**Background**

A firm rents humanoid robots and small arms to laboratories and for factory trials. Customers drop loads, knock fingertips on fixtures and return units at short notice. The firm needs a direct-drive dexterous robotic hand: a right hand with five digits and sixteen driven joints, every joint having its own motor inside the hand. About 150 will be built a year.

**Goals**

- Press with at least 9 N at each finger pad and 6 N at the thumb pad, with the digit straight.
- Close from open hand to fist within 1 s, unloaded.
- Pinch small parts between thumb and index finger, pad to pad.
- Return a fingertip to within 0.3 mm under light touch.
- Keep hold of an object when power is cut.
- Carry 36 kg hanging still from the four hooked fingers.
- Let a depot technician change a worn fingertip in five minutes, and replace one failed drive without scrapping its neighbours.

**Constraints**

- Mass: 1 kg at most.
- Length: 310 mm at most from mounting face to longest fingertip. Nothing may sit behind the mounting face.
- Fingers: 22 mm wide at most beyond the knuckles, to enter tool handles.
- Mounting: six M5 screws from the robot on a 55 mm circle, in two opposite groups of three, 40 degrees apart within a group. The face may be 75 mm across at most.
- Connection: one four-pole M8 plug to IEC 61076-2-104, in the middle of the mounting face, carrying 24 V DC and CAN FD. Power: 75 W at most.
- Environment: dry, indoors.
- Build cost: below €9,000 a hand at this volume, with no large outlay on tooling.

# The design

**What the fingertip asks of the knuckle**

The longest lever is the middle finger, whose pad lies 122 mm from the knuckle. At 9 N that is 1.1 N m at the knuckle and 0.63 N m at the middle joint, 70 mm from the pad. The thumb needs 6 N × 113.5 mm = 0.68 N m at its base.

The hanging load is worse. Shared equally, 36 kg is 88 N a finger. With the first link hanging straight and the middle joint bent square, the handle can lie 28.7 mm from the middle joint, which gives 2.5 N m. That is a standing load, so structure and bearings must take it, not motors.

**A drive that holds without current**

Holding through a power cut suggests a worm or a screw. A worm wheel inside a finger 22 mm square can have a radius of about 9 mm and a face of 4 mm. The hanging load then puts 280 N on a tooth of module 0.5, or about 350 MPa in bending, too much for bronze. A screw spreads the load over ten turns of thread and pulls a lever on the next link.

I choose an M2.5 × 0.45 rod in a bronze nut. Its lead angle is 3.7 degrees, well below a friction angle of about 8, so it locks itself and needs no brake or holding current. The price is efficiency, about 0.31 in the screw, and a finger that can't yield to a knock.

**Fitting the stroke into the link**

The end joint needs 12.8 mm of stroke, and its two pins are only 25.5 mm apart when bent. Motor, gears, nut and retracted rod in line would need over 30 mm. So the motor is hollow and the rod runs back through it. One planetary stage of 15.9:1 turns the nut. With 0.8 in the gears and 0.31 in the screw, each mN m of motor torque gives 55 N.

| Joint | Case diameter | Shortest arm | Thrust needed | Available |
|---|---|---|---|---|
| Knuckle, 1.3 N m | 15 mm | 6.7 mm | 193 N | 248 N |
| Middle, 0.76 N m | 12 mm | 6.7 mm | 113 N | 165 N |
| Little middle, 0.59 N m | 10.5 mm | 5.1 mm | 116 N | 132 N |
| End, 0.4 N m | 10.5 mm | 6.9 mm | 58 N | 93 N |

The knuckle's stroke is 14.8 mm. Covering it in 0.74 s takes about 42,000 rpm from a motor rated at 46,000. Gearmotors and four-point bearings are built to order. Nut and ring nut are the same in all sixteen drives, 2,400 of each a year, which helps the cost.

**Keeping a handle's weight out of the screw**

A handle lies across the drives under the middle links and would bend their rods. Ten drives that can be pressed on therefore have a 2.5 mm ground guide beside the screw, in a bronze bush. With the end joint bent, only 3.8 mm separates sleeve and pin line. At most 75 N then bends the guide at about 190 MPa, even if it works alone. With the end joint straight the gap is 15.3 mm and the stress about 540 MPa, so heavy loads belong in closed fingers. The six drives under the palm cover and thumb fairing have no guide.

The hanging load pulls 375 N through a middle-joint rod, against a bearing rated at 700 N. In the little finger it is 476 N against 600 N, and 168 MPa in the rod's 1.9 mm neck.

**Links, pins and play**

The finger links are milled from 7075, with the drive on the palm side and a driver board in the back. Fifteen hinges have two flanged bronze bushes each, on a 3 mm hardened pin or dowel; the thumb's swing runs on a 6 mm shaft. A torsion spring at every joint pushes thread, bearing and pins to one side, up to about 0.4 N at a straight finger's pad. That, with a magnetic angle sensor at each joint, is how I pursue 0.3 mm. Tighter fits alone would leave some play in every hinge and thread.

**A thumb that reaches the index pad**

The thumb swings about an axis leaning 25 degrees and bends at three more joints. Its pad is rolled 25 degrees toward the fingers, which doesn't yet bring it square to the index pad. The base lies in an egg-shaped opening of the palm. That keeps the hand compact, but beyond about 30 degrees of swing the opening limits the base joint. The controller must respect this.

**A frame inside, covers outside**

A load-bearing shell would save a part, but a cracked cover would then mean rebuilding the hand. I use a 7075 plate, 3.8 mm thick, that ties knuckles, thumb and wrist together. Two ribs stiffen it past the thumb bracket's seat. The covers are ASA and carry no digit loads. Ribs in the palm cover stand on the frame, so that a hard grip doesn't press it onto the drives.

At the wrist, four M2.5 screws at 1 kN each clamp a neck onto a ring seat. It stays shut up to about 30 N m, and the hanging load brings about 12.

**Processes for 150 hands**

Metal parts are milled or turned from stock. Small cutters leave inside radii of 1.7 mm and larger ones 3.3 mm, so pockets are drawn with them. Hinge bores are reamed in line. Moulded covers would look better, but the two palm covers, fairing, guards and four tip shapes would each need a tool. The cost limit rules that out, so they are filament-printed, and the visible shells are painted. Silicone pads are cured directly in their tip shells.

**Wires across moving joints**

Bringing every motor's phases and sensor wires to the palm would fill the fingers with cable. Instead each drive has its own small board, and one flexible circuit 0.07 mm thick serves each digit. At the knuckles and the fingers' middle joints it stands in free loops 2 mm longer than the bent path. Where the circuit flexes, no bend is tighter than 3 mm, which strains the 12 µm copper by 0.2%. Rubber grips keep pull off the knuckle plugs.

**Assembly and repair**

1. Each drive is stacked, measured and shimmed, then closed by two spring pins, or four in a finger's middle drive and in the thumb's two drives of 12 mm. It opens again when they are driven through.
2. Links, drives and tips become complete fingers, each hinged into its knuckle block.
3. Frame and socket go onto the neck, then the digits, main board and covers.
4. The flange goes on last, its axial screws before the radial ones.

A tip shell comes off with one screw. A drive under a finger link comes out after its guard, lead and pins; for the end joint's drive the tip shell comes off first, because it covers a pin's clip.

**Check against the brief**

- Digits and joints: met, five and sixteen.
- Pad force: met for short grips. The weakest finger joint allows 10.6 N and the thumb 7.9 N.
- Closing: met by calculation; the slowest joint takes 0.79 s.
- Pad-to-pad pinch: not shown. At 28 degrees of swing the two tips come together, but their pads face about 100 degrees apart, not 180, and so would touch near their edges. The pad's roll and the yoke's angles must be reworked before release.
- Return within 0.3 mm: to be tested.
- Hold without power: met by lead angle; to be tested with worn, greased threads under vibration.
- 36 kg hang: to be tested. The figures assume equal sharing and the hooked posture above; one finger taking much more would exceed its bearing. Stiff fingers may leave it all to two of them, with 750 N on a middle-joint bearing and 952 N in the little finger; 600 N / 952 N is 0.63, and a ball bearing at rest is allowed 0.5, so its races may dent but should hold. The sleeve's rim behind only two spring pins would not: it shears at 4 × 0.75 mm × 0.9 mm × 330 MPa = 0.9 kN, so each finger's middle drive has four pins, which bring that to 1.8 kN. A dropped load can break a foot, so before release the 36 kg must also hang from two fingers, the little one among them, with nobody near it. The three M3 screws between frame and neck also need watching: 15 N m pries them over an edge 5 mm away, about 1 kN each. In class A2-70 they yield at 450 MPa × 5 mm² = 2.3 kN; tightened to 0.9 N m they clamp with 1.5 kN each, so the frame tips only at 3 × 1.5 kN × 5 mm, about 22 N m. Look there for a gap during the hang.
- Tip change: to be timed; one screw. Separate drive replacement: met under the finger links; to be tried at the knuckles and the thumb's root, where pressed dowels must come out first.
- Mass: not shown. The specified figure is 888 g, but my tally of the pieces is nearer 970 g, only 30 g under the limit. The two must be reconciled piece by piece, and the first hand must be weighed.
- Length: met, 274 mm. Nothing sits behind the face; the socket ends 12.5 mm inside it. Finger width: met, 20 mm over the guide's ear.
- Mounting and plug: met; six M5 threads lie on a 55 mm circle, 40 degrees apart in two opposite groups, with the M8 socket in the middle; the face is 68 mm across, of 75 allowed.
- Supply: met, 24 V and 75 W, provided the controller limits the total to 3.1 A.
- Dry indoor use: met with open joints, which would suffer in dust or spray.
- Cost: not costed. Printed covers, shared drive parts and stock-machined metal serve it. Quotes are needed before release, first for the gearmotors and bearings built to order and any tooling they bring.

The weak spots are the thumb's limited base motion when swung in, nuts that wear, and fingers that pass a blow into the structure. Blows and wear stay open: the firm must still tell me what knocks and how many grips to expect, and then screws, bearings and pins must be checked against them.

design.py (build123d, millimetres) builds the pieces and their assembly, and ends with product, the parts list, where each made piece names the folder of its shop programs. Its other words: bodies: what moves as one, the first standing still; joins: how the copies of a body hold; joints: a tree, each at 0 in the pose drawn; loops: pins that close a linkage; couples: gears, screws, belts and cables; springs: their two ends; cables: drawn only; order: each copy with the way it comes from, and how far; show: about six seconds of the product at work; stands: false if it is held, hung or bolted down; mounted: what a wall, door or bench holds; carries: the load of its use; yearly: how many are made in a year; spec: the ratings, loads, sizes and flows of such a product; drives: what moves each axis; tools: tool points with their payload. Part 1 of 4:

FILE: design.py
"""Direct-drive dexterous hand, right: five digits, sixteen axes, one screw actuator for each."""
import math
from collections import defaultdict, namedtuple

from build123d import *


# ---------------------------------------------------------------- fits
PRESS, SWING_PRESS = 0.02, 0.03  # interference of a bush, which stops on its flange, and of the larger ones of the thumb's swing
DOWEL_PRESS, M6_OVER = 0.01, 0.005  # a dowel's holes are reamed only this much under, so that their walls stay elastic; the dowel is ground to m6, of which this is the middle
SLIP = 0.02  # play of a ground pin in its holes and eyes, and of a unit that is pushed home by hand
RUN = 0.03  # play of a guide or shaft in its bush
END_PLAY = 0.1
LEAD_IN = 0.3
ROOT_R = 1.7  # inside corners left by the small cutter
BIG_ROOT_R = 3.3  # and by the large one
PITCH = {1.6: 0.35, 2: 0.4, 2.5: 0.45, 3: 0.5, 4: 0.7, 5: 0.8}
CLEARANCE = {1.6: 1.8, 2: 2.3, 2.5: 2.8, 3: 3.4}
SUNK_HEAD = {2: 4.5, 2.5: 5.6, 3: 6.7}  # ISO 10642
CAP_HEAD = {1.6: 3, 2: 3.8, 2.5: 4.5, 3: 5.5}  # ISO 4762

# ---------------------------------------------------------------- actuators
Size = namedtuple("Size", "d bore length torque rpm module bearing")  # torque: the motor's peak, mN m
SIZES = {"Small": Size(10.5, 9, 18.3, 1.7, 46000, 0.1, "Small"), "Slim": Size(10.5, 9, 19.7, 2.4, 46000, 0.1, "Small"),
         "Medium": Size(12, 10.5, 21.3, 3, 51000, 0.12, "Medium"), "Large": Size(15, 13.5, 23.3, 4.5, 46000, 0.15, "Large")}
BEARINGS = {"Small": (9, 600), "Medium": (10, 700), "Large": (11, 780)}  # outside diameter, and static rating along the axis in N
SUN, PLANETS, RINGS = 42, (18, 14), (78, 74)  # teeth of the Wolfrom stage: sun, three stepped planets, fixed ring and output ring
RATIO = (1 + RINGS[0] / SUN) / (1 - RINGS[0] * PLANETS[1] / (RINGS[1] * PLANETS[0]))
Sleeve = namedtuple("Sleeve", "size guide")  # guide: how far beside the screw its guide runs; those under the ribbed palm and the thumb's fairing have none
SLEEVES = {"Small sleeve": Sleeve("Small", 7.4), "Slim sleeve": Sleeve("Slim", 8), "Medium sleeve": Sleeve("Medium", 8), "Thumb sleeve": Sleeve("Large", 9.8),
           "Base sleeve": Sleeve("Medium", 0), "Large sleeve": Sleeve("Large", 0)}
BAND_LENGTH, BEAD_WIDTH, STEP = 4.2, 1.2, 0.25  # the sleeve's thicker rear band and its bead
GUIDE_D, GUIDE_BUSH_D, GUIDE_LUG, GUIDE_LENGTH, GUIDE_FLANGE_D, GUIDE_FLANGE = 2.5, 3.5, 2.45, 6, 4.5, 1
SEAM_BACK, SECOND_SEAM_BACK, SEAM_WIDTH, SEAM_DEPTH = 1.8, 4.5, 0.5, 0.15  # only the small sleeve has the second seam
FRONT_WALL, FRONT_HOLE = 0.7, 6.6
PLUG_LENGTH, PLUG_STEP, PLUG_PIN, PLUG_PIN_Z = 2.8, 0.25, 1.5, 1.5  # the cap's spigot bears on the gearmotor alone, and spring pins hold it
PLUG_PINS = {"Small": (0,), "Slim": (45, 135), "Medium": (45, 135), "Large": (0,)}  # the diameters on which they lie in pairs, clear of the lead's notch; one pair is too weak for a finger's middle drive
# A shim under the front wall takes up the tolerances of bearing, gearmotor, bore and pin holes (-0.2 to +0.35 in all). It is picked by measuring each stack, so that the cap's
# pin holes stop 0.02 to 0.04 short of the sleeve's: the spring pins then draw the cap in, and clamp the bearing's outer ring without play either way
SHIM, SHIM_SET, SHIM_BORE, STEP_RELIEF = 0.3, (0.1, 0.7, 0.02), 7, 0.3  # the set: from, to, step; the steps of the bore stand back from cap and gearmotor
BAND_HOLES, BAND_HOLE, BAND_HOLE_Z = 8, 0.8, 3.7  # the ring of small vents
SIDE_VENTS = {"Small sleeve": (8, 10.5), "Medium sleeve": (13.5,), "Thumb sleeve": (15.5,)}  # z of those on the palm side
KEY_D, KEY_INSET, LEAD_INSET = 3.2, 0.2, 0.9  # the boss that the motor's lead leaves by keys the motor in an open notch of the cap
THRUST_BORE, THRUST_WIDTH, THRUST_SPLIT = 4, 4, 5.6
REDUCER_LENGTH, GEAR_FACE, REDUCER_WALL, OUTPUT_HUB, ROTOR_SHAFT, ROTOR_BORE = 4.2, 1.2, 0.3, 6.4, 3.5, 2.8
NUT_HEAD_D, NUT_HEAD, NUT_FLATS = 5, 1.5, 4.2  # the output ring drives the nut by two flats
COLLAR_D, COLLAR_LENGTH, COLLAR_FLATS, COLLAR_FOOT, COLLAR_PITCH = 5.5, 1.7, 5, 0.8, 0.35  # a ring nut that clamps the bearing
ROD_D, ROD_NECK_D, ROD_NECK = 2.5, 1.9, 0.9
EYE_WIDTH, FORK_GAP, FORK_WIDTH, FORK_DEPTH, FORK_R = 3, 3.2, 6.8, 5, 2
HEAD_D, STEM_D, STEM_RIB = 8.5, 4.8, 1.3
LEVER_PIN, HINGE_PIN = 2.5, 3
CRANK_SEAT, DOWEL_SEAT = LEVER_PIN - DOWEL_PRESS, HINGE_PIN - DOWEL_PRESS
Rod = namedtuple("Rod", "length eye pin")
RODS = {"Short rod": Rod(21.2, 2.5, LEVER_PIN), "Long rod": Rod(30, 2.5, LEVER_PIN), "Knuckle rod": Rod(28.5, 4, HINGE_PIN),
        "Little rod": Rod(25.4, 2.5, LEVER_PIN + SLIP)}  # in the thumb's swing it runs on a stock dowel, so its play comes off the eye
GUIDES = {"Short guide": Rod(22.3, 2.5, LEVER_PIN), "Long guide": Rod(30.5, 2.5, LEVER_PIN), "Little guide": Rod(26, 2.5, LEVER_PIN)}
Cap = namedtuple("Cap", "size reach pin throat")  # reach: from the pin to the sleeve; throat: from the pin to the fork's root
CAPS = {"Small cap": Cap("Small", 3.4, LEVER_PIN, 2.8), "Little cap": Cap("Slim", 5, HINGE_PIN, 4.3),
        "Medium cap": Cap("Medium", 3.3, LEVER_PIN, 2.8), "Stem cap": Cap("Medium", 10, HINGE_PIN, 4.3),
        "Large cap": Cap("Large", 3.3, LEVER_PIN, 2.8), "Barrel cap": Cap("Large", 7, HINGE_PIN, 0)}
CAP_FLOOR = 0.8  # under the hole that the rod's tail runs back into
PIN_HEAD_D, PIN_HEAD, PIN_NOSE, CLIP_GROOVE, CLIP_D, CLIP, CLIP_PLAY = 4, 0.6, 1, 1.9, 4.5, 0.5, 0.05  # the actuators' pins take E-clips to DIN 6799
BARREL_D, BARREL_BAND, STUD_NECK_D = 11, 4, 6
# The barrel's pin passes through the plain stud of the cap, so it takes the thrust and sets sleeve and guide square to the hinge; the barrel steadies the stud
BARREL_STUD, STUD_END, STUD_SHOULDER, STUD_HOLE, STUD_FLOOR = 5, -2.8, 5.7, 9, 5.8

# ---------------------------------------------------------------- hinges and links; in a link x is the hinge, z runs to the tip and -y is the palm side
BUSH_D, BUSH_LENGTH, BUSH_FLANGE_D, BUSH_FLANGE, BUSH_CLOSING = 5, 2.6, 7, 0.3, 0.01  # pressing closes a bush's bore, so it is bored that much larger
HINGE_MAGNET, SWING_MAGNET = (3.1, 4.95, 6), (6, 2.5)  # what the angle sensors read
SENSOR, SENSOR_GAP, SENSOR_Y, SENSOR_NOSE = (3, 3, 1.1), 0.4, 0.6, 3.2  # it faces the hub from the fork's root, 5.5 mm from the magnet's middle, in 30 to 65 mT
SPIGOT, SPRING_BORE, WIDE_SPRING_BORE, SPRING_ROOM, SPRING_X, SPRING_TIP, SPRING_NOTCH = 7.4, 7.9, 8.7, 12.4, 1.6, 1, (2.5, 1.6)  # a torsion spring lies round one end of each hub
PIVOT_CAP, PIVOT_SCREW, PIN_THREAD = 1.4, 2, 4.6
Width = namedtuple("Width", "outer inner hub lug cap sunk")  # half widths, the radius of the lugs, the pivot cap and the depth of its seat
FINGER, THUMB = Width(8.9, 6.6, 6.2, 4.5, 8.8, 0.8), Width(11.4, 8.6, 8.2, 5.2, 10.4, 0)
CAP_SEAT_D, CAP_DOT = 14, (1, 3.2)  # the dot: a small hole in the thumb's caps, and its radius
SLOT, SLOT_FLOOR, CHANNEL_FLOOR, EDGE = 3.6, -4.2, -1, -3
LOBE, BIG_LOBE, TIP_LOBE = 2.8, 4.5, 2.6
KNUCKLE_LEVER = (-9, 5)
Link = namedtuple("Link", "length width lever cheek fork bay screws")  # cheek: from, to and y of the deep side; fork: its depth; bay: where the board's pocket starts
LINKS = {"First link": Link(52, FINGER, KNUCKLE_LEVER, (18.5, 27, -6.3), 8, 24, ((1, 12), (0.5, 41.6))),
         "Little first link": Link(44, FINGER, KNUCKLE_LEVER, (16.5, 20, -5.8), 8, 15, ((1, 10), (0.5, 32.7))),
         "Middle link": Link(37.5, FINGER, (-8.5, 7), (11.6, 16.3, -6.3), 6, 10.5, ((-1.4, 8), (0.5, 28.4))),
         "Little middle link": Link(36, FINGER, (-7.3, 5.7), (10.3, 15, -5.3), 6, 10.5, ((0.2, 7.6), (0.5, 27.4))),
         "Thumb second link": Link(38.5, THUMB, (-10, 5.5), (11, 13, -8), 6.7, 10.5, ((-1.8, 8.4), (1, 29.4)))}
SIDE_POCKET, SIDE_POCKET_Y, SIDE_THREAD, STRIP, STRIP_CORNER, STRIP_PROUD = 1.2, 2.2, 3.1, (2.5, 8, 1.2), 0.3, 0.6  # the strip is a bright rubbing plate beside the guide
BAY_WIDTH, BAY_LENGTH, BAY_FLOOR = 14, 15, 0.4  # the driver's pocket
GROOVE, GROOVE_FLOOR, LOOP_ROOF, LOOP_R, ARCH = 3.4, 2.2, 1.1, 3, 2  # the cable's way; the least radius of its slack, and how far that arches over a hub
# Behind each knuckle the finger's flexible circuit stands in a free loop between two grips, one on the block and one under the guard. The loop is 2 mm longer than
# the way over the hub at the end of the range, and bends no tighter than LOOP_R with the finger open; a grip is a rubber pad, squeezed by a fifth onto the circuit
KNUCKLE_LOOPS, GRIP_PAD, LOOP_NOTCH = {"First link": 33.5, "Little first link": 30.5}, (3, 3.5, 2.5), (5, -3)  # the notch in the back shell: width and floor
# Over each finger's middle joint it stands in a second free loop, also 2 mm longer than the way over the hub, which rises between the cheeks of two roofless humps as the finger opens
MIDDLE_LOOPS = {"First link": 31.5, "Little first link": 34.5}
SPINE_GROOVE, SPINE_GROOVE_END, STRAP, STRAP_CORNER, STRAP_Z, STRAP_HOLES, STRAP_THREAD = 2, -15, (12.4, 4, 0.76), 1, -8.5, 8.4, 3.9
LEAD_WAY, PALM_WAY = 4, 5.5  # the largest plug, 5.9 x 2.6 x 1.2, lies along its lead and passes a hole of 3; the grommets are slit and go in after it
GROMMETS = {"Link grommet": (2.8, LEAD_WAY, 3.2), "Frame grommet": (4.5, PALM_WAY, 3.8)}  # bore, diameter, length
GUARD_SCREW, GUARD_SCREW_X, GUARD_SCREW_OFF, GUARD_THREAD, GUARD_FLOOR, GUARD_INSET = 1.6, 4.5, 2.4, 3.6, 1.2, 0.3
SOCKET_D, SOCKET_DEPTH, SOCKET_Y = 4, 1, -1.5  # the round recess in a first link's side
Guard = namedtuple("Guard", "link start end humps")  # a hump: from, to, height at each
GUARDS = {"First guard": Guard("First link", 11, 50, ((11, 22, 7, 6.5), (38, 50, 5.5, 5.5))),
          "Little guard": Guard("Little first link", 8, 40, ((8, 17, 5.5, 5), (27, 40, 4.5, 4.5))),
          "Middle guard": Guard("Middle link", 0.5, 30.8, ((0.5, 11.5, 7.5, 5.5), (22, 30.8, 5.5, 5.5))),
          "Thumb guard": Guard("Thumb second link", -5, 31.5, ((-5, 16, 10, 4.5), (23, 31.5, 4.5, 4.5)))}
LEG_POCKET, LEG_POCKET_Z = (3, 2.6), (2, 5)  # under a middle guard, for the spring's leg: its reach from the middle and its height, and its ends
GUARD_SIDE_SCREW, PLASTIC_SCREW = (8, 3.5), (1.6, 4, 1.25)  # y and z on the thumb's guard; diameter, length and pilot hole
DRIVER, DRIVER_CORNER, TAPE = (13.4, 14.4, 0.8), 1.5, 0.25
DRIVER_BUS, DRIVER_MOTOR, DRIVER_SENSOR = (2.6, -5), (-2.6, 5.2), (-3.7, -5.2)  # its three plugs

# ---------------------------------------------------------------- fingertips; a row: z, half width, front, back
Core = namedtuple("Core", "width lever seat")  # seat: where the spring's leg lies
CORES = {"Tip core": Core(FINGER, (-8, 6.5), (2.4, 5.7)), "Thumb core": Core(THUMB, (-9, 8), (3.1, 5.4))}
CORE_HALF, TONGUE, TONGUE_END, TIP_FIT, TIP_SCREW = 4, (-4, 1), 18, 0.1, (3.6, 13)  # one screw (y, z) holds the shell, so that a worn tip can be changed
Tip = namedtuple("Tip", "core rows pad floor roll", defaults=[0])  # pad: from, to, width; floor: y of its bed at both ends; roll: toward the fingers
TIPS = {"Finger": Tip("Tip core", ((-1, 9, -10, 8.4), (6, 9.2, -10.6, 8.2), (12, 8.6, -10.8, 6.2), (17.5, 8.1, -11.4, 4.6), (23, 7.8, -11, 3.5), (27.7, 7.2, -9.6, 2.4), (31.2, 6, -7.6, 1.2), (33.2, 3.8, -5.4, -0.2), (33.9, 1.2, -3.4, -1.8)), (11, 31.7, 12.5), (-7.6, -4.8)),
        "Middle": Tip("Tip core", ((-1, 9, -10, 8.4), (6.5, 9.2, -10.6, 8.2), (14, 8.7, -11, 6.2), (21, 8.3, -11.8, 4.6), (27.5, 8, -11.4, 3.5), (32.5, 7.3, -9.9, 2.4), (36, 6, -7.8, 1.2), (38, 3.8, -5.5, -0.2), (38.7, 1.2, -3.5, -1.9)), (14, 36.5, 12.8), (-7.9, -5)),
        "Little": Tip("Tip core", ((-1, 8.8, -10, 7.6), (4.5, 8.8, -10.6, 7.4), (9, 8.4, -11, 5.6), (12.5, 8, -11.2, 4.4), (16, 7.7, -10.8, 3.5), (19.5, 7.1, -9.5, 2.4), (22.8, 5.9, -7.6, 1.2), (24.8, 3.8, -5.4, -0.2), (25.5, 1.2, -3.4, -1.8)), (9.8, 24, 11.5), (-7.7, -5)),
        "Thumb": Tip("Thumb core", ((-1, 10.6, -10, 9.4), (6, 10.6, -11.6, 8.2), (13, 10, -13.6, 5), (19, 9.5, -14.8, 3), (25, 9, -14.2, 1.8), (30.5, 8, -12.2, 0.8), (34.5, 6.3, -9.6, -0.4), (36.7, 3.9, -7.2, -1.8), (37.5, 1.2, -5.2, -3.6)), (12, 35.2, 16), (-8.7, -5.8), 25)}
TIP_FULLNESS, PAD_PROUD, PAD_BED, PAD_FLARE, NAIL = 2.3, 0.25, 1.3, 30, (8, 8, 1)
PAD_KEY = (3, 1, 0.7)  # a dovetail under the pad: its inset, depth and undercut

# ---------------------------------------------------------------- knuckle block, about the knuckle's hinge
BLOCK_OUTER, BLOCK_FOOT, BLOCK_INNER, BLOCK_TAPER_Z = 11.3, 10.2, 9.3, -3
BLOCK_FRONT, BLOCK_WALL_FRONT, BLOCK_CORNER, BLOCK_FLOOR, BLOCK_BOTTOM, BLOCK_WINDOW = -15.5, -13, 6, -17.3, -19.5, (8.2, -13.9)
SPINE_FRONT, SPINE_BACK, SPINE_HALF, SPINE_END, SPINE_TOP = 8.6, 12, 6, -46, 0.3
POST_X, POST_BACK, POST_TOP, POST_SCREWS = 6.8, -11.2, -11, ((8.3, -12.2), (8.3, -15.6))
KNUCKLE_ANCHOR, BLOCK_SCREWS, BLOCK_SCREW, DIGIT_THREAD = (1, -41), (-24, -42.5), 2.5, 3.8
SIDE_SCREW, FLAP_SEAT = (3, 5), 2
KNUCKLE_COVER, COVER_CORNER, KNUCKLE_COVER_Z = (9, 1.5, 5.2), 2, -16.9
KNUCKLE_Y = -5
Finger = namedtuple("Finger", "x z fan pose first middle tip")
FINGERS = {"index": Finger(30.2, 138.5, 9, (-9, 47, 0), "First link", "Middle link", "Finger"),
           "middle": Finger(6.8, 145.5, 2, (3, 48, 2), "First link", "Middle link", "Middle"),
           "ring": Finger(-16.6, 144, -4, (1, 64, -1), "First link", "Middle link", "Finger"),
           "little": Finger(-39.7, 141, -11, (7, 68, 2), "Little first link", "Little middle link", "Little")}
KNUCKLE_RANGE, MIDDLE_RANGE, END_RANGE = (-9.33, 83), (-10, 89), (-10, 68)

# ---------------------------------------------------------------- thumb
THUMB_ROOT, SWING_LEAN, YOKE_TURN, YOKE_LEAN = (24.5, -15, 65), 25, -15, 25
THUMB_POSE, THUMB_LENGTH, BARREL_AT = (-7.5, 21, -1), 44.5, (-13, 1)
SWING_RANGE, BASE_RANGE, THUMB_MIDDLE_RANGE, THUMB_END_RANGE = (-2, 63.24), (-10, 35), (-4, 66), (-6, 65)
THUMB_WEB, THUMB_WEB_Z, BASE_ANCHOR, RIB_HALF, THUMB_LEAD_Z = (-0.5, 1), (8, 36), (7.3, 33.5), FORK_WIDTH / 2, 26
ANCHOR_LOBE = 2.5  # round the pin of the base actuator's rod
THUMB_STRIPS, BARREL_SCREW = (30, 24), (-8, 4.5)  # z of the side strips on the two links; y and z of the screw head beside the barrel
WEB_NOSE = 2  # half the width of the tongues that carry the sensors
HORN, YOKE_HUB, YOKE_LEG, YOKE_FOOT, YOKE_HEEL, YOKE_FACE, YOKE_BORE_END = (11.8, 3), 4, 5, -12.5, -2.8, 11, 4.5
SHAFT_D, CROSS_PIN, YOKE_PIN_Z = 6, 2, -7.8
SWING_BUSH_D, SWING_BEARING, SWING_FLANGE_D, SWING_FLANGE = 8, 3, 9.4, 0.6  # bronze bushes
SWING_POSTS, SWING_POST = ((6.6, 70), (5.6, 130)), 1.7  # radius and angle of the pins for the swing's spring, on bracket and yoke, and how far they stand out
SWING_TOP, SWING_GAP, SWING_LEVER, SWING_HUB, SWING_BOSS, SWING_ROOM = -21.4, 6.4, 10, 5, 0.5, 0.7
SWING_Z = SWING_TOP - SWING_BEARING - SWING_GAP / 2
BRACKET_R, BRACKET_THROAT, BRACKET_SPINE, BRACKET_END, SWING_ANCHOR = 6.6, 13.6, 18.2, -43, (-38, 9.5)
BRACKET_SCREWS, BRACKET_NOSE, BRACKET_NOSE_X, BRACKET_NOSE_Z, BRACKET_NOSE_HALF = (1.5, -39.5), -8.3, 2.5, -26.2, 2.8
FAIRING = ((-19.5, 2.5, 3), (-18, 7.1, 8.9), (-13, 12.1, 15.4), (-6, 14.4, 19.2), (3, 14.6, 20.2), (14, 14.5, 19.8), (24, 14.2, 18.4), (31, 13.8, 16), (38, 13.3, 11))  # z, half width, back
FAIRING_ROOM = ((-17.9, 2.2, 2.7), (-16.7, 6.1, 7.9), (-12.2, 10.7, 14.1), (-5.6, 12.9, 17.7), (3, 13.1, 18.7), (14, 13, 18.3), (24, 12.7, 16.9), (31, 12.3, 14.4), (39, 11.8, 8.6))
FAIRING_FRONT, FAIRING_SCREW, FAIRING_SEAT, FAIRING_SLOT, FAIRING_CABLE = -4.5, (10, 25), 5, (1, 28.5, 9, 2.4), (8.5, 3)
FAIRING_SIDE_SCREW = (13.5, 7.7, 29.6)

# ---------------------------------------------------------------- bushes, pins and springs
Bush = namedtuple("Bush", "bore d length flange_d flange press", defaults=[PRESS])
BUSHES = {"Hinge bush": Bush(HINGE_PIN + SLIP, BUSH_D, BUSH_LENGTH, BUSH_FLANGE_D, BUSH_FLANGE),  # it runs on stock dowels too, so its play comes off the bore
          "Guide bush": Bush(GUIDE_D, GUIDE_BUSH_D, GUIDE_LENGTH, GUIDE_FLANGE_D, GUIDE_FLANGE),
          "Swing bush": Bush(SHAFT_D + SWING_PRESS - PRESS, SWING_BUSH_D, SWING_BEARING - SWING_FLANGE, SWING_FLANGE_D, SWING_FLANGE, SWING_PRESS)}  # the tighter seat closes it further
PINS = {"Finger pin": FINGER.outer - FINGER.sunk, "Thumb pin": THUMB.outer, "Lever pin": FINGER.outer - PIVOT_CAP}  # half lengths
BESIDE = {name: sleeve.guide + EYE_WIDTH / 2 for name, sleeve in SLEEVES.items()}  # the outer face of a guide's eye
CLEVIS_PINS = {"Anchor pin": (FORK_WIDTH / 2, FORK_WIDTH / 2), "Tip pin": (BESIDE["Small sleeve"], CORE_HALF), "Middle pin": (BESIDE["Medium sleeve"], FINGER.hub),
               "Thumb tip pin": (BESIDE["Medium sleeve"], CORE_HALF), "Thumb lever pin": (BESIDE["Thumb sleeve"], THUMB.hub)}  # from the screw's axis to the head, and to the clip
# A spring bends each joint toward the palm, and so keeps screw, bearing and pins on one flank up to 0.4 N on the straight digit's pad.
# With its joint fully open and its coil centred none bears more than 1020 MPa, which is 53 % of the wire's strength, and the knuckles' and middle joints' no more than 940.
# turns: rounded to where the legs lie; wound: degrees from free with the joint straight; ends: x of its two ends; before, after: y, z and radius of what its legs lie on in the two links;
# hand: -1 if it is wound left-handed; pose: the joint's angle; tip: how far its legs pass their seats with the coil centred. One spring has two names where fingers stand at other angles
Spring = namedtuple("Spring", "wire turns wound ends before after hand pose bore tip", defaults=[SPRING_BORE, SPRING_TIP])
HUB_SEAT = {width: (width.lug, math.sqrt(SPRING_ROOM ** 2 / 4 - width.lug ** 2), 0) for width in (FINGER, THUMB)}  # where the spring's room cuts the back of a link
POST_SEATS = [(radius * math.sin(math.radians(angle)), radius * math.cos(math.radians(angle)), PLUG_PIN / 2) for radius, angle in SWING_POSTS]
# A knuckle's coil floats 0.65 and its legs push it onto the arbor, which draws them in by up to 1.5, so they still pass their seats by 1.
# Lying so, it gives 48 N mm with the finger straight and 11 fully bent, and its most loaded spot bears 1040 MPa fully open.
KNUCKLE_SPRING_TIP = 2.5
MIDDLE_SPRING_TIP, SWING_SPRING_TIP = 2, 2.5  # these legs too stay on their seats and pins when the coil lies against its arbor
KNUCKLE_SPRING = Spring(0.9, 7, 112, (-FINGER.outer, -SPRING_X), (7.2, SPINE_TOP, 0), HUB_SEAT[FINGER], -1, 6, WIDE_SPRING_BORE, KNUCKLE_SPRING_TIP)
MIDDLE_SPRING = Spring(0.7, 6, 112, (-FINGER.hub, -SPRING_X), (GROOVE_FLOOR, -7.6, 0), HUB_SEAT[FINGER], -1, FINGERS["middle"].pose[1], WIDE_SPRING_BORE, MIDDLE_SPRING_TIP)
SPRINGS = {"Knuckle spring": KNUCKLE_SPRING, "Index knuckle spring": KNUCKLE_SPRING._replace(pose=FINGERS["index"].pose[0]),
           "Middle spring": MIDDLE_SPRING, "Ring middle spring": MIDDLE_SPRING._replace(pose=FINGERS["little"].pose[1]),
           "End spring": Spring(0.7, 6, 112, (-FINGER.hub, -SPRING_X), (GROOVE_FLOOR, -5.7, 0), (*CORES["Tip core"].seat, 0), -1, FINGERS["middle"].pose[2]),
           "Thumb end spring": Spring(0.8, 7, 95, (-THUMB.hub, -SPRING_X), (GROOVE_FLOOR, -6.4, 0), (*CORES["Thumb core"].seat, 0), -1, THUMB_POSE[2]),
           "Thumb middle spring": Spring(0.9, 6, 92, (-THUMB.hub, -SPRING_X), (THUMB_WEB[1], -6.7, 0), HUB_SEAT[THUMB], -1, THUMB_POSE[1]),
           "Thumb base spring": Spring(1, 6, 80, (-THUMB.hub, -SPRING_X), (4.8, -3.9, 0), (THUMB_WEB[1], 6.7, 0), 1, THUMB_POSE[0]),
           "Swing spring": Spring(0.8, 11, 220, (YOKE_FACE + 0.15, -SWING_TOP), *POST_SEATS, 1, 0, tip=SWING_SPRING_TIP)}

# ---------------------------------------------------------------- palm; a row: z, left, right, front, back, fullness, fullness under the thumb
PALM = ((22, -27.5, 27.5, -27.5, 27.5, 2, 2), (29, -27.5, 27.5, -27.5, 27.5, 2, 2), (37, -27.6, 27.9, -27.6, 26.6, 2.05, 2.3), (45, -28.8, 30, -27.4, 25, 2.2, 2.9), (53, -33.4, 33.4, -26.8, 23.2, 2.45, 3.2),
        (62, -38, 36.4, -26, 22, 2.7, 3.3), (80, -41.5, 38, -24.6, 20.6, 3.2, 3.4), (98, -45, 39.4, -23.2, 19, 3.8, 3.8), (113, -46, 41.6, -21.8, 16.2, 4.7, 4.7), (125, -47.4, 43.2, -21, 14.2, 5.5, 5.5),
        (137, -49.8, 44, -20.6, 13.6, 5.8, 5.8), (149, -51.4, 44.6, -20.6, 13.4, 5.8, 5.8))
WALL, SEAM_Y, SEAM = 1.8, -2, 0.2
HEEL_AT, HEEL, HEEL_LEAN, HEEL_BLEND = (-26.5, -15, 81), (16.5, 12.4, 29), -13, 10
OPENING, OPENING_TOP, OPENING_RISE, OPENING_LEAN, BEZEL_WIDTH, BEZEL_HEIGHT, BEZEL_LIP = 21.5, 21.2, 19, 31, 4.5, 1.2, 2.7
HEEL_SEAMS = (((-41, 104.3), (-32.6, 103.6), (-24.7, 100), (-18, 93.5), (-12, 84.4), (-8.6, 76), (-8.6, 69), (-12, 62.8), (-17.2, 57), (-23.8, 55), (-29.5, 56.9)),
              ((-8.4, 67.6), (-5, 68.8), (1.5, 68.6)))  # x and z of the lines round the heel, and from there to the bezel
GROOVED_SEAM, BEZEL_POST, BEZEL_POST_D = (0.9, 0.4), (3.2, -28.6, 68.6), 4.8
CREST = ((-56, 133), (-40, 140), (-17, 145), (6, 147), (30, 146.5), (48, 146))
FLAP = ((38.2, 150), (38.2, 124), (32.5, 98), (32.5, 70))  # the seam of the back shell's flap over the index side
FLAP_EDGE = ((-7, 150), (-8, 141), (-16.5, 127), (-17.5, 121), (-18.3, 114), (-18.4, 100), (-30, 100))
OPENING_EDGE = ((-3, 47), (1.2, 49.6), (3, 52.5), (4.3, 56), (5.8, 64), (7.4, 74), (7.8, 80), (-3, 80))  # y and z of the cut that blunts the back shell at the thumb
BEZEL_END = ((27, 49), (37, 45), (37, 60), (27, 60))  # x and z of the cut that blunts the bezel at the seam
NOTCHES = ((-122, -68, 33.5), (-18, 25, 29.5), (68, 122, 33.5), (150, 212, 26.5))  # from, to (degrees), height
NOTCH_R = 2.5
SHELL_FOOT, NECK_SCREWS, SHELL_SCREW = 23.5, ((-58, 27.2), (-135, 27.2), (45, 27.2), (135, 27.2)), 2.5
HEEL_SCREW, STANDOFF, SIDE_LUG, SIDE_LUG_Y, SPOT_D = (-33, 91), 22, (-33.6, 56), (-12, 6), 15
HEEL_WELL, SHELL_CHAMFER = 6, 0.8  # the well of the heel's screw; the chamfer on its mouth and on the bezel's lower rim
BACK_SCREWS = ((-23.2, 105), (15, 105))
# A grip presses on the upper palm. Ribs between the knuckle actuators, and a wedge outside the index finger's, stand on the frame and keep the shell off the sleeves
PALM_RIB, PALM_RIB_Z = 2, 106  # thickness and lower end
EDGE_RIB, EDGE_RIB_Z, EDGE_RIB_X = ((8, 11.2), (8, -8), (5, -14.5), (13, -14.5), (13, 11.2)), -29, 37  # section and lower end about the index knuckle; it ends with the frame
FLAP_TIP, FLAP_LEAN = -16, 0.1  # the back shell goes on at this slope, and its flap sweeps the wedge's outer face
FRAME_FRONT, FRAME_BACK, FRAME_SEAT = 6.2, 10, 0.8
FRAME = ((-16, 32.5, 3), (16, 32.5, 3), (17, 44, 3), (20, 60, -5), (20, 82, -5), (28, 96, 3), (33, 108, 3), (33.5, 119, 3), (6, 125, 3), (-36, 121, 3), (-35, 88, 3), (-25.5, 58, 3))
FRAME_SCREWS, FRAME_SCREW_Z, FRAME_SCREW, CABLE_WAY, CABLE_WAY_Z, FLEX_WAY = (-12.5, -5.5, 5.5), 40, 3, 4.2, 34.5, (-31, 80)
FRAME_RIBS, RIB_TOP = ((11.4, 15, 43, 99), (-17.4, -13.8, 46, 60.5)), 16  # carry the hanging load past the thumb bracket's seat
MAIN_BOARD, MAIN_BOARD_AT, BOARD_HOLES, BOARD_POST, BOARD_SCREW = (40, 36, 1.2), (-9, 80), (34, 30), 1.5, 2
MAIN_CORNER, MAIN_INLET, SUPPLY_VOLTS, GAP_PAD = 2, (0, 13.6), 24, (28, 16)
MAIN_PLUGS = {"little": (-10.8, -14.6, 180), "ring": (-3.6, -14.6, 180), "middle": (3.6, -14.6, 180), "index": (10.8, -14.6, 180), "thumb": (17.3, 7.6, 270),
              "outer palm": (-17.3, -7.6, 90), "middle palm": (-17.3, 0, 90), "inner palm": (-17.3, 7.6, 90)}  # each feeds two drivers
PALM_PAIRS = {"outer palm": ("little", "ring"), "middle palm": ("swing", "middle"), "inner palm": ("base", "index")}
PALM_DRIVERS = {"ring": (-21, 88.6, 0), "middle": (-7.2, 88.6, 0), "index": (6.6, 88.6, 0), "little": (-21, 70.8, 180), "swing": (-7.2, 70.8, 180), "base": (6.6, 70.8, 180)}
PLUG_HEIGHT, FLEX, LEADS, SUPPLY_WIRE, BUS_WIRE = 1.4, 0.07, 0.25, 1.3, 0.9  # FLEX and LEADS are the thickness of flat circuits

# ---------------------------------------------------------------- wrist
FLANGE_D, FLANGE_HEIGHT, FLANGE_BORE, FLANGE_CHAMFER = 68, 19, 21, 1
BORE_RING, BORE_LAND = (3.4, 0.5, 0.2), (26, 0.3)  # the line in the bore: its height, width and depth; the sunk land round it: diameter and depth
SPIGOT_PLAY, SPIGOT_Z, FLANGE_FLOOR = 0.12, 11.5, 7.5
MOUNT_CIRCLE, MOUNT_ANGLES, MOUNT_THREAD, MOUNT_DEPTH, MOUNT_MOUTH = 55, (-10, 30, 70, 170, 210, 250), 5, 7, 6
# Four screws from the face, tightened to 0.5 N m (1 kN each), draw the neck's end onto its seat in the flange, which stays shut up to about 30 N m; two dowels clock it and take the twist
WRIST_SCREWS, WRIST_CIRCLE, WRIST_SCREW, WRIST_HEAD = (-84, -52, 96, 128), 46, 2.5, (4.8, 4.5)  # the last: the counterbore
WRIST_DOWELS, WRIST_DOWEL_R, WRIST_DOWEL, WRIST_DOWEL_SUNK = (22, 202), 20.5, 3, 0.4
WRIST_DEPTH, DOWEL_SLOT = 5.7, 0.6  # of the neck's threads and dowel holes, of which the second is a slot, longer by so much
FACE_HOLES = ((17, 5, 4, 5), (17, 185, 4, 5), (17, -25, 2.5, 4), (14.5, -138, 2.5, 4))  # radius, angle, diameter, depth
RIM_COUNT, POCKET_ANGLE, INLAY_ANGLE, RIM_SCREW_ANGLE, RIM_SCREW_Z, RIM_SCREW = 6, -30, -57.5, -74.5, 15.4, 2.5
POCKET, POCKET_CORNER, POCKET_DEPTH, POCKET_SLOPE, POCKET_Z = (8, 10.8), 1.7, 3, 1.2, 10
POCKET_R = 0.85  # the pockets' corners are round
INLAY_SPAN, INLAY_Z, INLAY, INLAY_RUN_OUT = 19, 2.5, 0.8, 1.7
NECK_D, NECK_STEP_Z, NECK_UPPER_D, NECK_RIM_Z = 51, 25, 50, 35
NECK_DOT = (-55, 21.5, 1.5, 2)  # a small hole under the shell's tab: angle, height, diameter, depth
NECK_FLOOR, NECK_WALL, NECK_POST_D, NECK_POST_END, NECK_TOP, NECK_GAP, NECK_THREAD = 29.5, 1.5, 41, 10.4, 45, (-68, -8), 5
SOCKET_PINS = ((-1.7, -0.5), (1.7, -0.5), (-1.1, 1.45), (1.1, 1.45))  # IEC 61076-2-104, four poles
NECK_BORE, NECK_WEB, SOCKET_THREAD, SOCKET_PITCH, SOCKET_WELL = 35.6, (22, 25), 8, 0.5, 37  # takes an M8 panel socket to IEC 61076-2-104


# ================================================================ sketch and feature helpers
def belt(*rounds):
    """The outline that runs anticlockwise round circles (u, v, radius); a negative radius is an inside corner."""
    spans = []
    for (u0, v0, r0), (u1, v1, r1) in zip(rounds, rounds[1:] + rounds[:1]):
        out = math.atan2(v1 - v0, u1 - u0) - math.acos((r0 - r1) / math.hypot(u1 - u0, v1 - v0))
        way = Vector(math.cos(out), math.sin(out))
        spans.append((Vector(u0, v0) + way * r0, Vector(u1, v1) + way * r1))
    edges = []
    for (a, b), (c, _) in zip(spans, spans[1:] + spans[:1]):
        edges.append(Edge.make_line(a, b))
        if (c - b).length > 1e-6:
            edges.append(Edge.make_tangent_arc(b, b - a, c))
    return Face(Wire(edges))


def polygon(*points):
    return Face(Wire.make_polygon([Vector(*p) for p in points]))


def window(u0, u1, v0, v1, radius=0):
    """A rectangle between its edges, with round corners."""
    (u0, u1), (v0, v1) = sorted((u0, u1)), sorted((v0, v1))
    if not radius:
        return polygon((u0, v0), (u1, v0), (u1, v1), (u0, v1))
    return belt((u0 + radius, v0 + radius, radius), (u1 - radius, v0 + radius, radius), (u1 - radius, v1 - radius, radius), (u0 + radius, v1 - radius, radius))


def disc(u, v, d):
    return Face(Wire.make_circle(d / 2, Plane((u, v, 0))))


def ribbon(points, width):
    """A band of even width along a spline."""
    line = Edge.make_spline([Vector(*p) for p in points])
    sides = [[line @ (k / 16) + (line % (k / 16)).cross(Vector(0, 0, side * width / 2)) for k in range(17)] for side in (1, -1)]
    return Face(Wire([*map(Edge.make_spline, sides), *(Edge.make_line(sides[0][k], sides[1][k]) for k in (0, -1))]))


def along_x(sketch, start, end, mode=Mode.ADD):
    """Extrudes a sketch in (y, z)."""
    return extrude(Plane.YZ.offset(start) * sketch, amount=end - start, dir=(1, 0, 0), mode=mode)


def along_y(sketch, start, end, mode=Mode.ADD):
    """Extrudes a sketch in (x, z)."""
    return extrude(Plane.XZ.offset(-start) * sketch, amount=end - start, dir=(0, 1, 0), mode=mode)


def along_z(sketch, start, end, mode=Mode.ADD):
    return extrude(Plane.XY.offset(start) * sketch, amount=end - start, dir=(0, 0, 1), mode=mode)


def turned(outline, at=Plane.XY, mode=Mode.ADD):
    """Revolves corners (r, z) about the plane's normal; (r, z, radius) is reached by an arc."""
    edges = []
    for a, b in zip(outline, outline[1:] + outline[:1]):
        start, end = Vector(a[0], 0, a[1]), Vector(b[0], 0, b[1])
        if len(b) > 2:
            chord = end - start
            rise = abs(b[2]) - math.sqrt(max(b[2] ** 2 - chord.length ** 2 / 4, 0))
            edges.append(Edge.make_three_point_arc(start, (start + end) / 2 + Vector(chord.Z, 0, -chord.X).normalized() * math.copysign(rise, b[2]), end))
        elif (end - start).length > 1e-6:
            edges.append(Edge.make_line(start, end))
    return revolve(at * Face(Wire(edges)), Axis(at.origin, at.z_dir), mode=mode)


def bore(at, way, d, depth, mouth=0.0, point=False):
    """A hole from a point, with a countersink of diameter mouth and, if it is blind, the drill's point."""
    top = [(0, -0.01), (mouth / 2 + 0.01, -0.01), (d / 2, (mouth - d) / 2)] if mouth else [(0, 0), (d / 2, 0)]
    turned([*top, (d / 2, depth), (0, depth + point * 0.18 * d)], Plane(Vector(at), z_dir=Vector(way)), Mode.SUBTRACT)


def core_size(thread):
    return round(thread - PITCH[thread], 2)


def drill_depth(thread, depth):
    return depth + 2 * PITCH[thread]


def tapped(at, way, thread, depth, blind=True):
    bore(at, way, thread, depth)
    if blind:
        bore(at, way, core_size(thread), drill_depth(thread, depth), point=True)


def sunk_head(at, way, depth):
    """The seat of a small cap screw, whose head lies so deep under a point, and its thread."""
    if depth:
        bore(at, way, CAP_HEAD[GUARD_SCREW] + 0.2, depth)
    tapped(Vector(at) + Vector(way) * depth, way, GUARD_SCREW, SIDE_THREAD)


def hinge_bore(y, z, half, d):
    """A reamed hole across a link, with a lead-in at each end."""
    for side in (1, -1):
        bore((side * half, y, z), (-side, 0, 0), d, half, d + 2 * LEAD_IN)


def section(z, x0, x1, y0, y1, fullness, thenar=None):
    """A smooth outline at height z: fullness 2 is an ellipse, 6 nearly a rectangle; thenar is that of the front right quarter."""
    points = []
    for k in range(32):
        c, s = math.cos(k * math.pi / 16), math.sin(k * math.pi / 16)
        n = thenar if thenar and 8 < k < 16 else fullness
        r = (abs(c) ** n + abs(s) ** n) ** (-1 / n)
        points.append(Vector((x0 + x1 + (x1 - x0) * r * s) / 2, (y0 + y1 + (y1 - y0) * r * c) / 2, z))
    return Wire([Edge.make_spline(points, periodic=True, parameters=list(range(33)))])


def skin(rows, grow=0.0):
    """A solid lofted through rows (z, left, right, front, back, fullness); grow moves its surface outward."""
    sections = []
    for k, row in enumerate(rows):
        a, b = rows[max(k - 1, 0)], rows[min(k + 1, len(rows) - 1)]
        edges = [row[i] + grow * math.hypot(1, (b[i] - a[i]) / (b[0] - a[0])) * (-1) ** i for i in (1, 2, 3, 4)]
        sections.append(section(row[0], *edges, *row[5:]))
    return Solid.make_loft(sections)


def polar(radius, angle, z=0.0):
    return Vector(radius * math.cos(math.radians(angle)), radius * math.sin(math.radians(angle)), z)


def sector(start, end, radius):
    return polygon((0, 0), *(polar(radius, start + (end - start) * k / 2) for k in range(3)))


def point(frame, x=0.0, y=0.0, z=0.0):
    return (frame * Pos(x, y, z)).position


def way(frame, x=0.0, y=0.0, z=0.0):
    return (point(frame, x, y, z) - frame.position).normalized()


def knuckle_frame(finger):
    return Pos(finger.x, KNUCKLE_Y, finger.z) * Rot(0, finger.fan, 0)


SWING = Pos(*THUMB_ROOT) * Rot(0, SWING_LEAN, 0)
NOSE_SCREW = point(SWING, BRACKET_NOSE_X, BRACKET_NOSE, BRACKET_NOSE_Z)


# ================================================================ actuator; z runs from the rear pin to the rod's eye
def plug_d(size):
    return size.bore + 2 * PLUG_STEP


def bearing_z(size):
    return size.length - FRONT_WALL - SHIM - THRUST_WIDTH


def motor_length(size):
    return bearing_z(size) - REDUCER_LENGTH - PLUG_LENGTH


def vents(name):
    """Radius, angle and height of a sleeve's small holes."""
    r = SIZES[SLEEVES[name].size].d / 2
    return [(r + STEP, (k + 0.5) * 360 / BAND_HOLES, BAND_HOLE_Z) for k in range(BAND_HOLES)] + [(r, -90, z) for z in SIDE_VENTS.get(name, ())]


def sleeve_seams(name):
    end = SIZES[SLEEVES[name].size].length
    return [end - SEAM_BACK, *[end - SECOND_SEAM_BACK] * (name == "Small sleeve")]


def guide_lug(sleeve):
    """The ear on the sleeve's front that holds the guide's bush."""
    r, root = SIZES[sleeve.size].d / 2, GUIDE_LUG + ROOT_R
    x = math.sqrt((r + ROOT_R - SLIP) ** 2 - root ** 2)
    return belt((0, 0, r - STEP), (x, -root, -ROOT_R), (sleeve.guide, 0, GUIDE_LUG), (x, root, -ROOT_R))


def make_sleeve(name):
    size, guide = SIZES[SLEEVES[name].size], SLEEVES[name].guide
    r, seat, end, ring_d = size.d / 2, bearing_z(size) + STEP_RELIEF, size.length, BEARINGS[size.bearing][0]
    with BuildPart() as sleeve:
        turned([(0, 0), (r + STEP - 0.2, 0), (r + STEP, 0.2), (r + STEP, BAND_LENGTH), (r + 2 * STEP, BAND_LENGTH + STEP), (r + 2 * STEP, BAND_LENGTH + BEAD_WIDTH - STEP),
                (r, BAND_LENGTH + BEAD_WIDTH + STEP), *([(r, end)] if guide else [(r, end - LEAD_IN), (r - LEAD_IN, end)]), (0, end)])
        if guide:
            along_z(guide_lug(SLEEVES[name]), end - GUIDE_LENGTH, end)
            bore((guide, 0, end), (0, 0, -1), GUIDE_BUSH_D, GUIDE_LENGTH, GUIDE_BUSH_D + 0.4)
        for seam in sleeve_seams(name):
            turned([(r - SEAM_DEPTH, seam), (2 * r + 1, seam), (2 * r + 1, seam + SEAM_WIDTH), (r - SEAM_DEPTH, seam + SEAM_WIDTH)], mode=Mode.SUBTRACT)
        bore((0, 0, 0), (0, 0, 1), plug_d(size), PLUG_LENGTH + STEP_RELIEF)
        bore((0, 0, 0), (0, 0, 1), size.bore + SLIP, seat)
        bore((0, 0, seat), (0, 0, 1), ring_d + SLIP, end - FRONT_WALL - seat, (ring_d + 0.4) * (ring_d + 1 < size.bore))
        bore((0, 0, 0), (0, 0, 1), FRONT_HOLE, end)
        for angle in PLUG_PINS[SLEEVES[name].size]:
            bore(polar(size.d, angle, PLUG_PIN_Z), polar(-1, angle), PLUG_PIN, 2 * size.d)
        for radius, angle, z in vents(name):
            bore(polar(radius, angle, z), polar(-1, angle), BAND_HOLE, 2)
    return sleeve.part


def stem_grooves(cap):
    first = cap.throat + 1.2
    return [first + k * STEM_RIB for k in range(int((cap.reach - first) / STEM_RIB))]


def lead_y(size):
    return size.bore / 2 - LEAD_INSET


def key_notch(size, play=0.0):
    y = size.bore / 2 - KEY_INSET
    return belt((0, y, KEY_D / 2 - play), (0, y + KEY_D, KEY_D / 2 - play))


def cap_floor(cap):
    return cap.throat + CAP_FLOOR if cap.throat else STUD_FLOOR

def make_cap(name):
    """The plug that closes the sleeve, with the fork that hangs on the rear pin."""
    cap = CAPS[name]
    size, tip, end = SIZES[cap.size], -FORK_DEPTH / 2, cap.reach + PLUG_LENGTH
    r = (plug_d(size) - SLIP) / 2
    with BuildPart() as part:
        if cap.throat:
            neck = min(cap.throat + 1.2, cap.reach)
            along_x(belt((-tip - FORK_R, tip + FORK_R, FORK_R), (-tip, neck, 0), (tip, neck, 0), (tip + FORK_R, tip + FORK_R, FORK_R)), -FORK_WIDTH / 2, FORK_WIDTH / 2)
            along_y(window(-FORK_GAP / 2, FORK_GAP / 2, tip, cap.throat), tip, -tip, Mode.SUBTRACT)
            if neck < cap.reach:
                along_z(disc(0, 0, STEM_D), neck, cap.reach)
            for z in stem_grooves(cap):
                turned([(STEM_D / 2 - 0.4, z + 0.3), (STEM_D, z + 0.3), (STEM_D, z + 0.9), (STEM_D / 2 - 0.4, z + 0.9)], mode=Mode.SUBTRACT)
        else:
            stud, neck = (BARREL_STUD - RUN) / 2, STUD_NECK_D / 2
            turned([(0, STUD_END), (stud - LEAD_IN, STUD_END), (stud, STUD_END + LEAD_IN), (stud, STUD_SHOULDER), (neck, STUD_SHOULDER), (neck, cap.reach), (0, cap.reach)])
        along_x(disc(0, 0, cap.pin), -FORK_WIDTH, FORK_WIDTH, Mode.SUBTRACT)
        turned([(0, cap.reach), (r, cap.reach), (r, end - LEAD_IN), (r - PLUG_STEP / 3, end), (0, end)])
        bore((0, 0, end), (0, 0, -1), ROTOR_BORE, end - cap_floor(cap))
        along_z(key_notch(size), cap.reach, end, Mode.SUBTRACT)
        for angle in PLUG_PINS[cap.size]:
            bore(polar(size.d, angle, cap.reach + PLUG_PIN_Z), polar(-1, angle), PLUG_PIN, 2 * size.d)
    return part.part


def rod_neck_z(rod, d=ROD_NECK_D):
    return -math.sqrt(rod.eye ** 2 - d ** 2 / 4)


def make_rod(name):
    """A threaded push rod with its relief, or a plain guide."""
    if name in RODS:
        rod, r = RODS[name], ROD_D / 2
        neck = [(r, rod_neck_z(rod) - ROD_NECK), (ROD_NECK_D / 2, rod_neck_z(rod) - ROD_NECK), (ROD_NECK_D / 2, rod_neck_z(rod))]
    else:
        rod, r = GUIDES[name], (GUIDE_D - RUN) / 2
        neck = [(r, rod_neck_z(rod, 2 * r))]
    with BuildPart() as part:
        turned([(0, -rod.length), (r - LEAD_IN, -rod.length), (r, LEAD_IN - rod.length), *neck, (0, rod.eye, rod.eye)])
        for side in (1, -1):
            along_x(window(-rod.eye, rod.eye, -rod.eye, rod.eye), side * EYE_WIDTH / 2, side * rod.eye, Mode.SUBTRACT)
        along_x(disc(0, 0, rod.pin), -rod.eye, rod.eye, Mode.SUBTRACT)
    return part.part


def nut_head(play=0.0):
    return (disc(0, 0, NUT_HEAD_D + play) & window(-(NUT_FLATS + play) / 2, (NUT_FLATS + play) / 2, -NUT_HEAD_D, NUT_HEAD_D)).face()


def make_drive_nut():
    """Turns with the reducer's output ring, out of which it lifts; z = 0 is its shoulder behind the bearing."""
    journal, end = THRUST_BORE / 2, THRUST_WIDTH + COLLAR_LENGTH
    with BuildPart() as nut:
        along_z(nut_head(), -NUT_HEAD, 0)
        turned([(0, 0), (journal, 0), (journal, end - 0.2), (journal - 0.2, end), (0, end)])
        tapped((0, 0, end), (0, 0, -1), ROD_D, end + NUT_HEAD, blind=False)
    return nut.part


def make_collar():
    with BuildPart() as collar:
        turned([(0, 0), (COLLAR_D / 2, 0), (COLLAR_D / 2, COLLAR_LENGTH - LEAD_IN), (COLLAR_D / 2 - LEAD_IN, COLLAR_LENGTH), (0, COLLAR_LENGTH)])
        for s in (1, -1):
            along_z(window(s * COLLAR_FLATS / 2, s * COLLAR_D, -COLLAR_D, COLLAR_D), COLLAR_FOOT, COLLAR_LENGTH, Mode.SUBTRACT)
        bore((0, 0, 0), (0, 0, 1), THRUST_BORE, COLLAR_LENGTH)
    return collar.part


def make_thumb_barrel():
    """Turned about z; the actuator's stud goes in along x."""
    half, r = THUMB.inner - 0.1, BARREL_D / 2
    with BuildPart() as barrel:
        turned([(0, -half), (r - LEAD_IN, -half), (r, LEAD_IN - half), (r, half - LEAD_IN), (r - LEAD_IN, half), (0, half)])
        for z in (BARREL_BAND - half, half - BARREL_BAND - SEAM_WIDTH):
            turned([(r - LEAD_IN, z), (r + 1, z), (r + 1, z + SEAM_WIDTH), (r - LEAD_IN, z + SEAM_WIDTH)], mode=Mode.SUBTRACT)
        bore((0, 0, -half), (0, 0, 1), HINGE_PIN, 2 * half)
        bore((r, 0, 0), (-1, 0, 0), BARREL_STUD, STUD_HOLE, BARREL_STUD + 4 * LEAD_IN)
    return barrel.part


def ring(*outline):
    with BuildPart() as part:
        turned(list(outline))
    return part.part


def tube(inner, outer, z0, z1):
    return ring((inner / 2, z0), (outer / 2, z0), (outer / 2, z1), (inner / 2, z1))


def magnet_d(size):
    return round(0.6 * size.bore, 1)


def make_stator(name):
    """The gearmotor's case with its fixed ring gear, which is drawn at its pitch circle; z = 0 is its back."""
    size = SIZES[name]
    motor, shaft, gap, r = motor_length(size), ROTOR_SHAFT / 2 + RUN, magnet_d(size) / 2 + 0.1, size.bore / 2
    end, fixed, hub = motor + REDUCER_LENGTH, RINGS[0] * size.module / 2, OUTPUT_HUB / 2 + RUN
    with BuildPart() as stator:
        turned([(shaft, 0), (r, 0), (r, end), (hub, end), (hub, end - 0.4), (r - REDUCER_WALL, end - 0.4), (r - REDUCER_WALL, motor + GEAR_FACE), (fixed, motor + GEAR_FACE), (fixed, motor),
                (shaft, motor), (shaft, motor - 0.8), (gap, motor - 0.8), (gap, 0.8), (shaft, 0.8)])
        along_z((key_notch(size, RUN) & disc(0, 0, size.bore - 0.1)).face(), -PLUG_LENGTH, 0)
    return stator.part


def make_rotor(name):
    """The hollow rotor, whose shaft ends in the sun, just short of the output ring's web."""
    size = SIZES[name]
    end, shaft, magnet, sun = motor_length(size), ROTOR_SHAFT / 2, magnet_d(size) / 2, SUN * size.module / 2
    nose = end + 2 * GEAR_FACE + 0.15
    return ring((ROTOR_BORE / 2, 0.1), (shaft, 0.1), (shaft, 0.85), (magnet, 0.85), (magnet, end - 0.85), (shaft, end - 0.85), (shaft, end + 0.05), (sun, end + 0.05), (sun, nose), (ROTOR_BORE / 2, nose))


def make_ring_gear(name):
    """The output ring; z = 0 is the reducer's back."""
    size = SIZES[name]
    pitch, r, web, end = RINGS[1] * size.module / 2, size.bore / 2 - REDUCER_WALL - RUN, 2 * GEAR_FACE + 0.2, REDUCER_LENGTH - 0.1
    with BuildPart() as gear:
        turned([(pitch, GEAR_FACE + 0.1), (r, GEAR_FACE + 0.1), (r, end - 0.35), (OUTPUT_HUB / 2, end - 0.35), (OUTPUT_HUB / 2, end), (0, end), (0, web), (pitch, web)])
        along_z(nut_head(SLIP), 0, end, Mode.SUBTRACT)
    return gear.part


def make_inner_ring():
    r, split, width = THRUST_BORE / 2, THRUST_SPLIT / 2, THRUST_WIDTH
    return ring((r, 0), (split, 0), (split, 0.4), (split + 0.3, width / 2), (split, width - 0.4), (split, width), (r, width))


def shim_d(name):
    return BEARINGS[name][0] - END_PLAY


def make_shim(name):
    return tube(SHIM_BORE, shim_d(name), 0, SHIM)


def make_outer_ring(name):
    r, split, width = BEARINGS[name][0] / 2, THRUST_SPLIT / 2 + RUN, THRUST_WIDTH
    return ring((split + 0.3, 0), (r, 0), (r, width), (split + 0.3, width), (split, width - 0.4), (split + 0.3, width / 2), (split, 0.4))


# ================================================================ hinge parts, each about z
def make_bush(name):
    """z = 0 is the underside of its flange."""
    inner, d, length, flange_d, flange, press = BUSHES[name]
    r = (d + press) / 2
    with BuildPart() as bush:
        turned([(0, -length), (r - 0.15, -length), (r, LEAD_IN - length), (r, 0), (flange_d / 2, 0), (flange_d / 2, flange), (0, flange)])
        bore((0, 0, -length), (0, 0, 1), inner + BUSH_CLOSING, length + flange)
    return bush.part


def clip_z(name):
    return -CLEVIS_PINS[name][1] - END_PLAY


def make_clevis_pin(name):
    head, groove, r = CLEVIS_PINS[name][0], clip_z(name), (LEVER_PIN - SLIP) / 2
    nose, end = groove - CLIP - CLIP_PLAY, groove - CLIP - PIN_NOSE
    with BuildPart() as pin:
        turned([(0, end), (r - LEAD_IN, end), (r, end + 0.5), (r, nose), (CLIP_GROOVE / 2, nose), (CLIP_GROOVE / 2, groove), (r, groove), (r, head), (PIN_HEAD_D / 2, head), (PIN_HEAD_D / 2, head + PIN_HEAD), (0, head + PIN_HEAD)])
    return pin.part


def make_pin(name):
    half, r = PINS[name], (HINGE_PIN - SLIP) / 2
    with BuildPart() as pin:
        turned([(0, -half), (r - 0.15, -half), (r, 0.3 - half), (r, half - 0.3), (r - 0.15, half), (0, half)])
        for side in (1, -1):
            tapped((0, 0, side * half), (0, 0, -side), PIVOT_SCREW, PIN_THREAD)
    return pin.part


def make_pivot_cap(width):
    r = width.cap / 2
    with BuildPart() as cap:
        turned([(0, 0), (r, 0), (r, PIVOT_CAP - 0.5), (r - 0.2, PIVOT_CAP - 0.3), (r - 1, PIVOT_CAP - 0.3), (r - 1.3, PIVOT_CAP), (0, PIVOT_CAP)])
        bore((0, 0, PIVOT_CAP), (0, 0, -1), CLEARANCE[PIVOT_SCREW], PIVOT_CAP, SUNK_HEAD[PIVOT_SCREW])
        if width is THUMB:
            bore((0, CAP_DOT[1], 0), (0, 0, 1), CAP_DOT[0], PIVOT_CAP)
    return cap.part


def spring_r(spring):
    return (spring.bore + spring.wire) / 2


def spring_length(spring):
    return spring.ends[1] - spring.ends[0] + 0.05


def spring_legs(spring):
    """For the leg on the link before and on the link after: the angle and height at which it leaves the coil, its way round, and its length."""
    legs = []
    for (y, z, radius), turn, pose in ((spring.before, 1, 0), (spring.after, -1, spring.pose)):
        off, far = spring_r(spring) + spring.wire / 2 + radius, math.hypot(y, z)
        angle = math.degrees(math.atan2(y, -z) - turn * math.acos(off / far)) + pose
        height = spring.wire / 2 if turn * spring.hand < 0 else spring_length(spring) - spring.wire / 2
        legs.append((angle, height, turn, math.sqrt(far ** 2 - off ** 2) + spring.tip))
    return legs


def leg_tip(spring, angle, height, turn, length):
    return polar(spring_r(spring), angle, height) + polar(length, angle + 90 * turn)


def make_spring(name):
    """Its coils are drawn as a ring."""
    spring = SPRINGS[name]
    with BuildPart() as part:
        along_z(disc(0, 0, spring.bore + 2 * spring.wire) - disc(0, 0, spring.bore), 0, spring_length(spring))
        for angle, height, turn, length in spring_legs(spring):
            leg = Plane(polar(spring_r(spring), angle, height), z_dir=polar(1, angle + 90 * turn))
            extrude(leg * disc(0, 0, spring.wire - SLIP), amount=length, dir=leg.z_dir)
    return part.part


def spring_room(half):
    """The ring-shaped pocket round the -x end of a hub, which leaves the spring's arbor."""
    along_x(disc(0, 0, SPRING_ROOM) - disc(0, 0, SPIGOT), -half, -SPRING_X, Mode.SUBTRACT)


# ================================================================ links
def is_first(link):
    return link.lever == KNUCKLE_LEVER


def channel_start(link):
    return link.lever[1] + (BIG_LOBE + 0.2 if is_first(link) else LOBE)


def guard_screws(link):
    low = link.bay - GUARD_SCREW_OFF if not is_first(link) else min(link.bay - GUARD_SCREW_OFF, 16)
    return [(-GUARD_SCREW_X, low), (GUARD_SCREW_X, link.bay + BAY_LENGTH + GUARD_SCREW_OFF)]


def lead_way_z(link):
    return link.lever[1] + (7.5 if link.bay > 20 else 4.2) if is_first(link) else link.bay - 1.8


def grip_z(link):
    """Where a first link's grip begins, just past the motor's lead."""
    return lead_way_z(link) + LEAD_WAY / 2 + 0.2


def lead_room_z(link):
    """The slot for the eyes is deepened from here on, so that the motor's lead meets no metal before its grommet."""
    return min(lead_way_z(link) - LEAD_WAY / 2 - 0.1, channel_start(link))


def sensor_root(radius):
    """From a hinge to the face that its sensor is glued to."""
    return radius + SENSOR_GAP + SENSOR[2]


def has_pocket(link):
    return link.width is FINGER


def pocket_ends(link):
    return link.cheek[1] + 0.8, link.length - link.fork + 0.3 * is_first(link) - 0.6


def side_screws(link):
    """y, z, and how deep its head's seat lies under the link's side."""
    return [(y, z, SIDE_POCKET if has_pocket(link) and z > link.cheek[1] else GUARD_SCREW) for y, z in link.screws]


def spring_notch(link):
    (width, depth), inner = SPRING_NOTCH, link.width.inner
    return -inner, width - inner, link.length - link.fork - depth, link.length
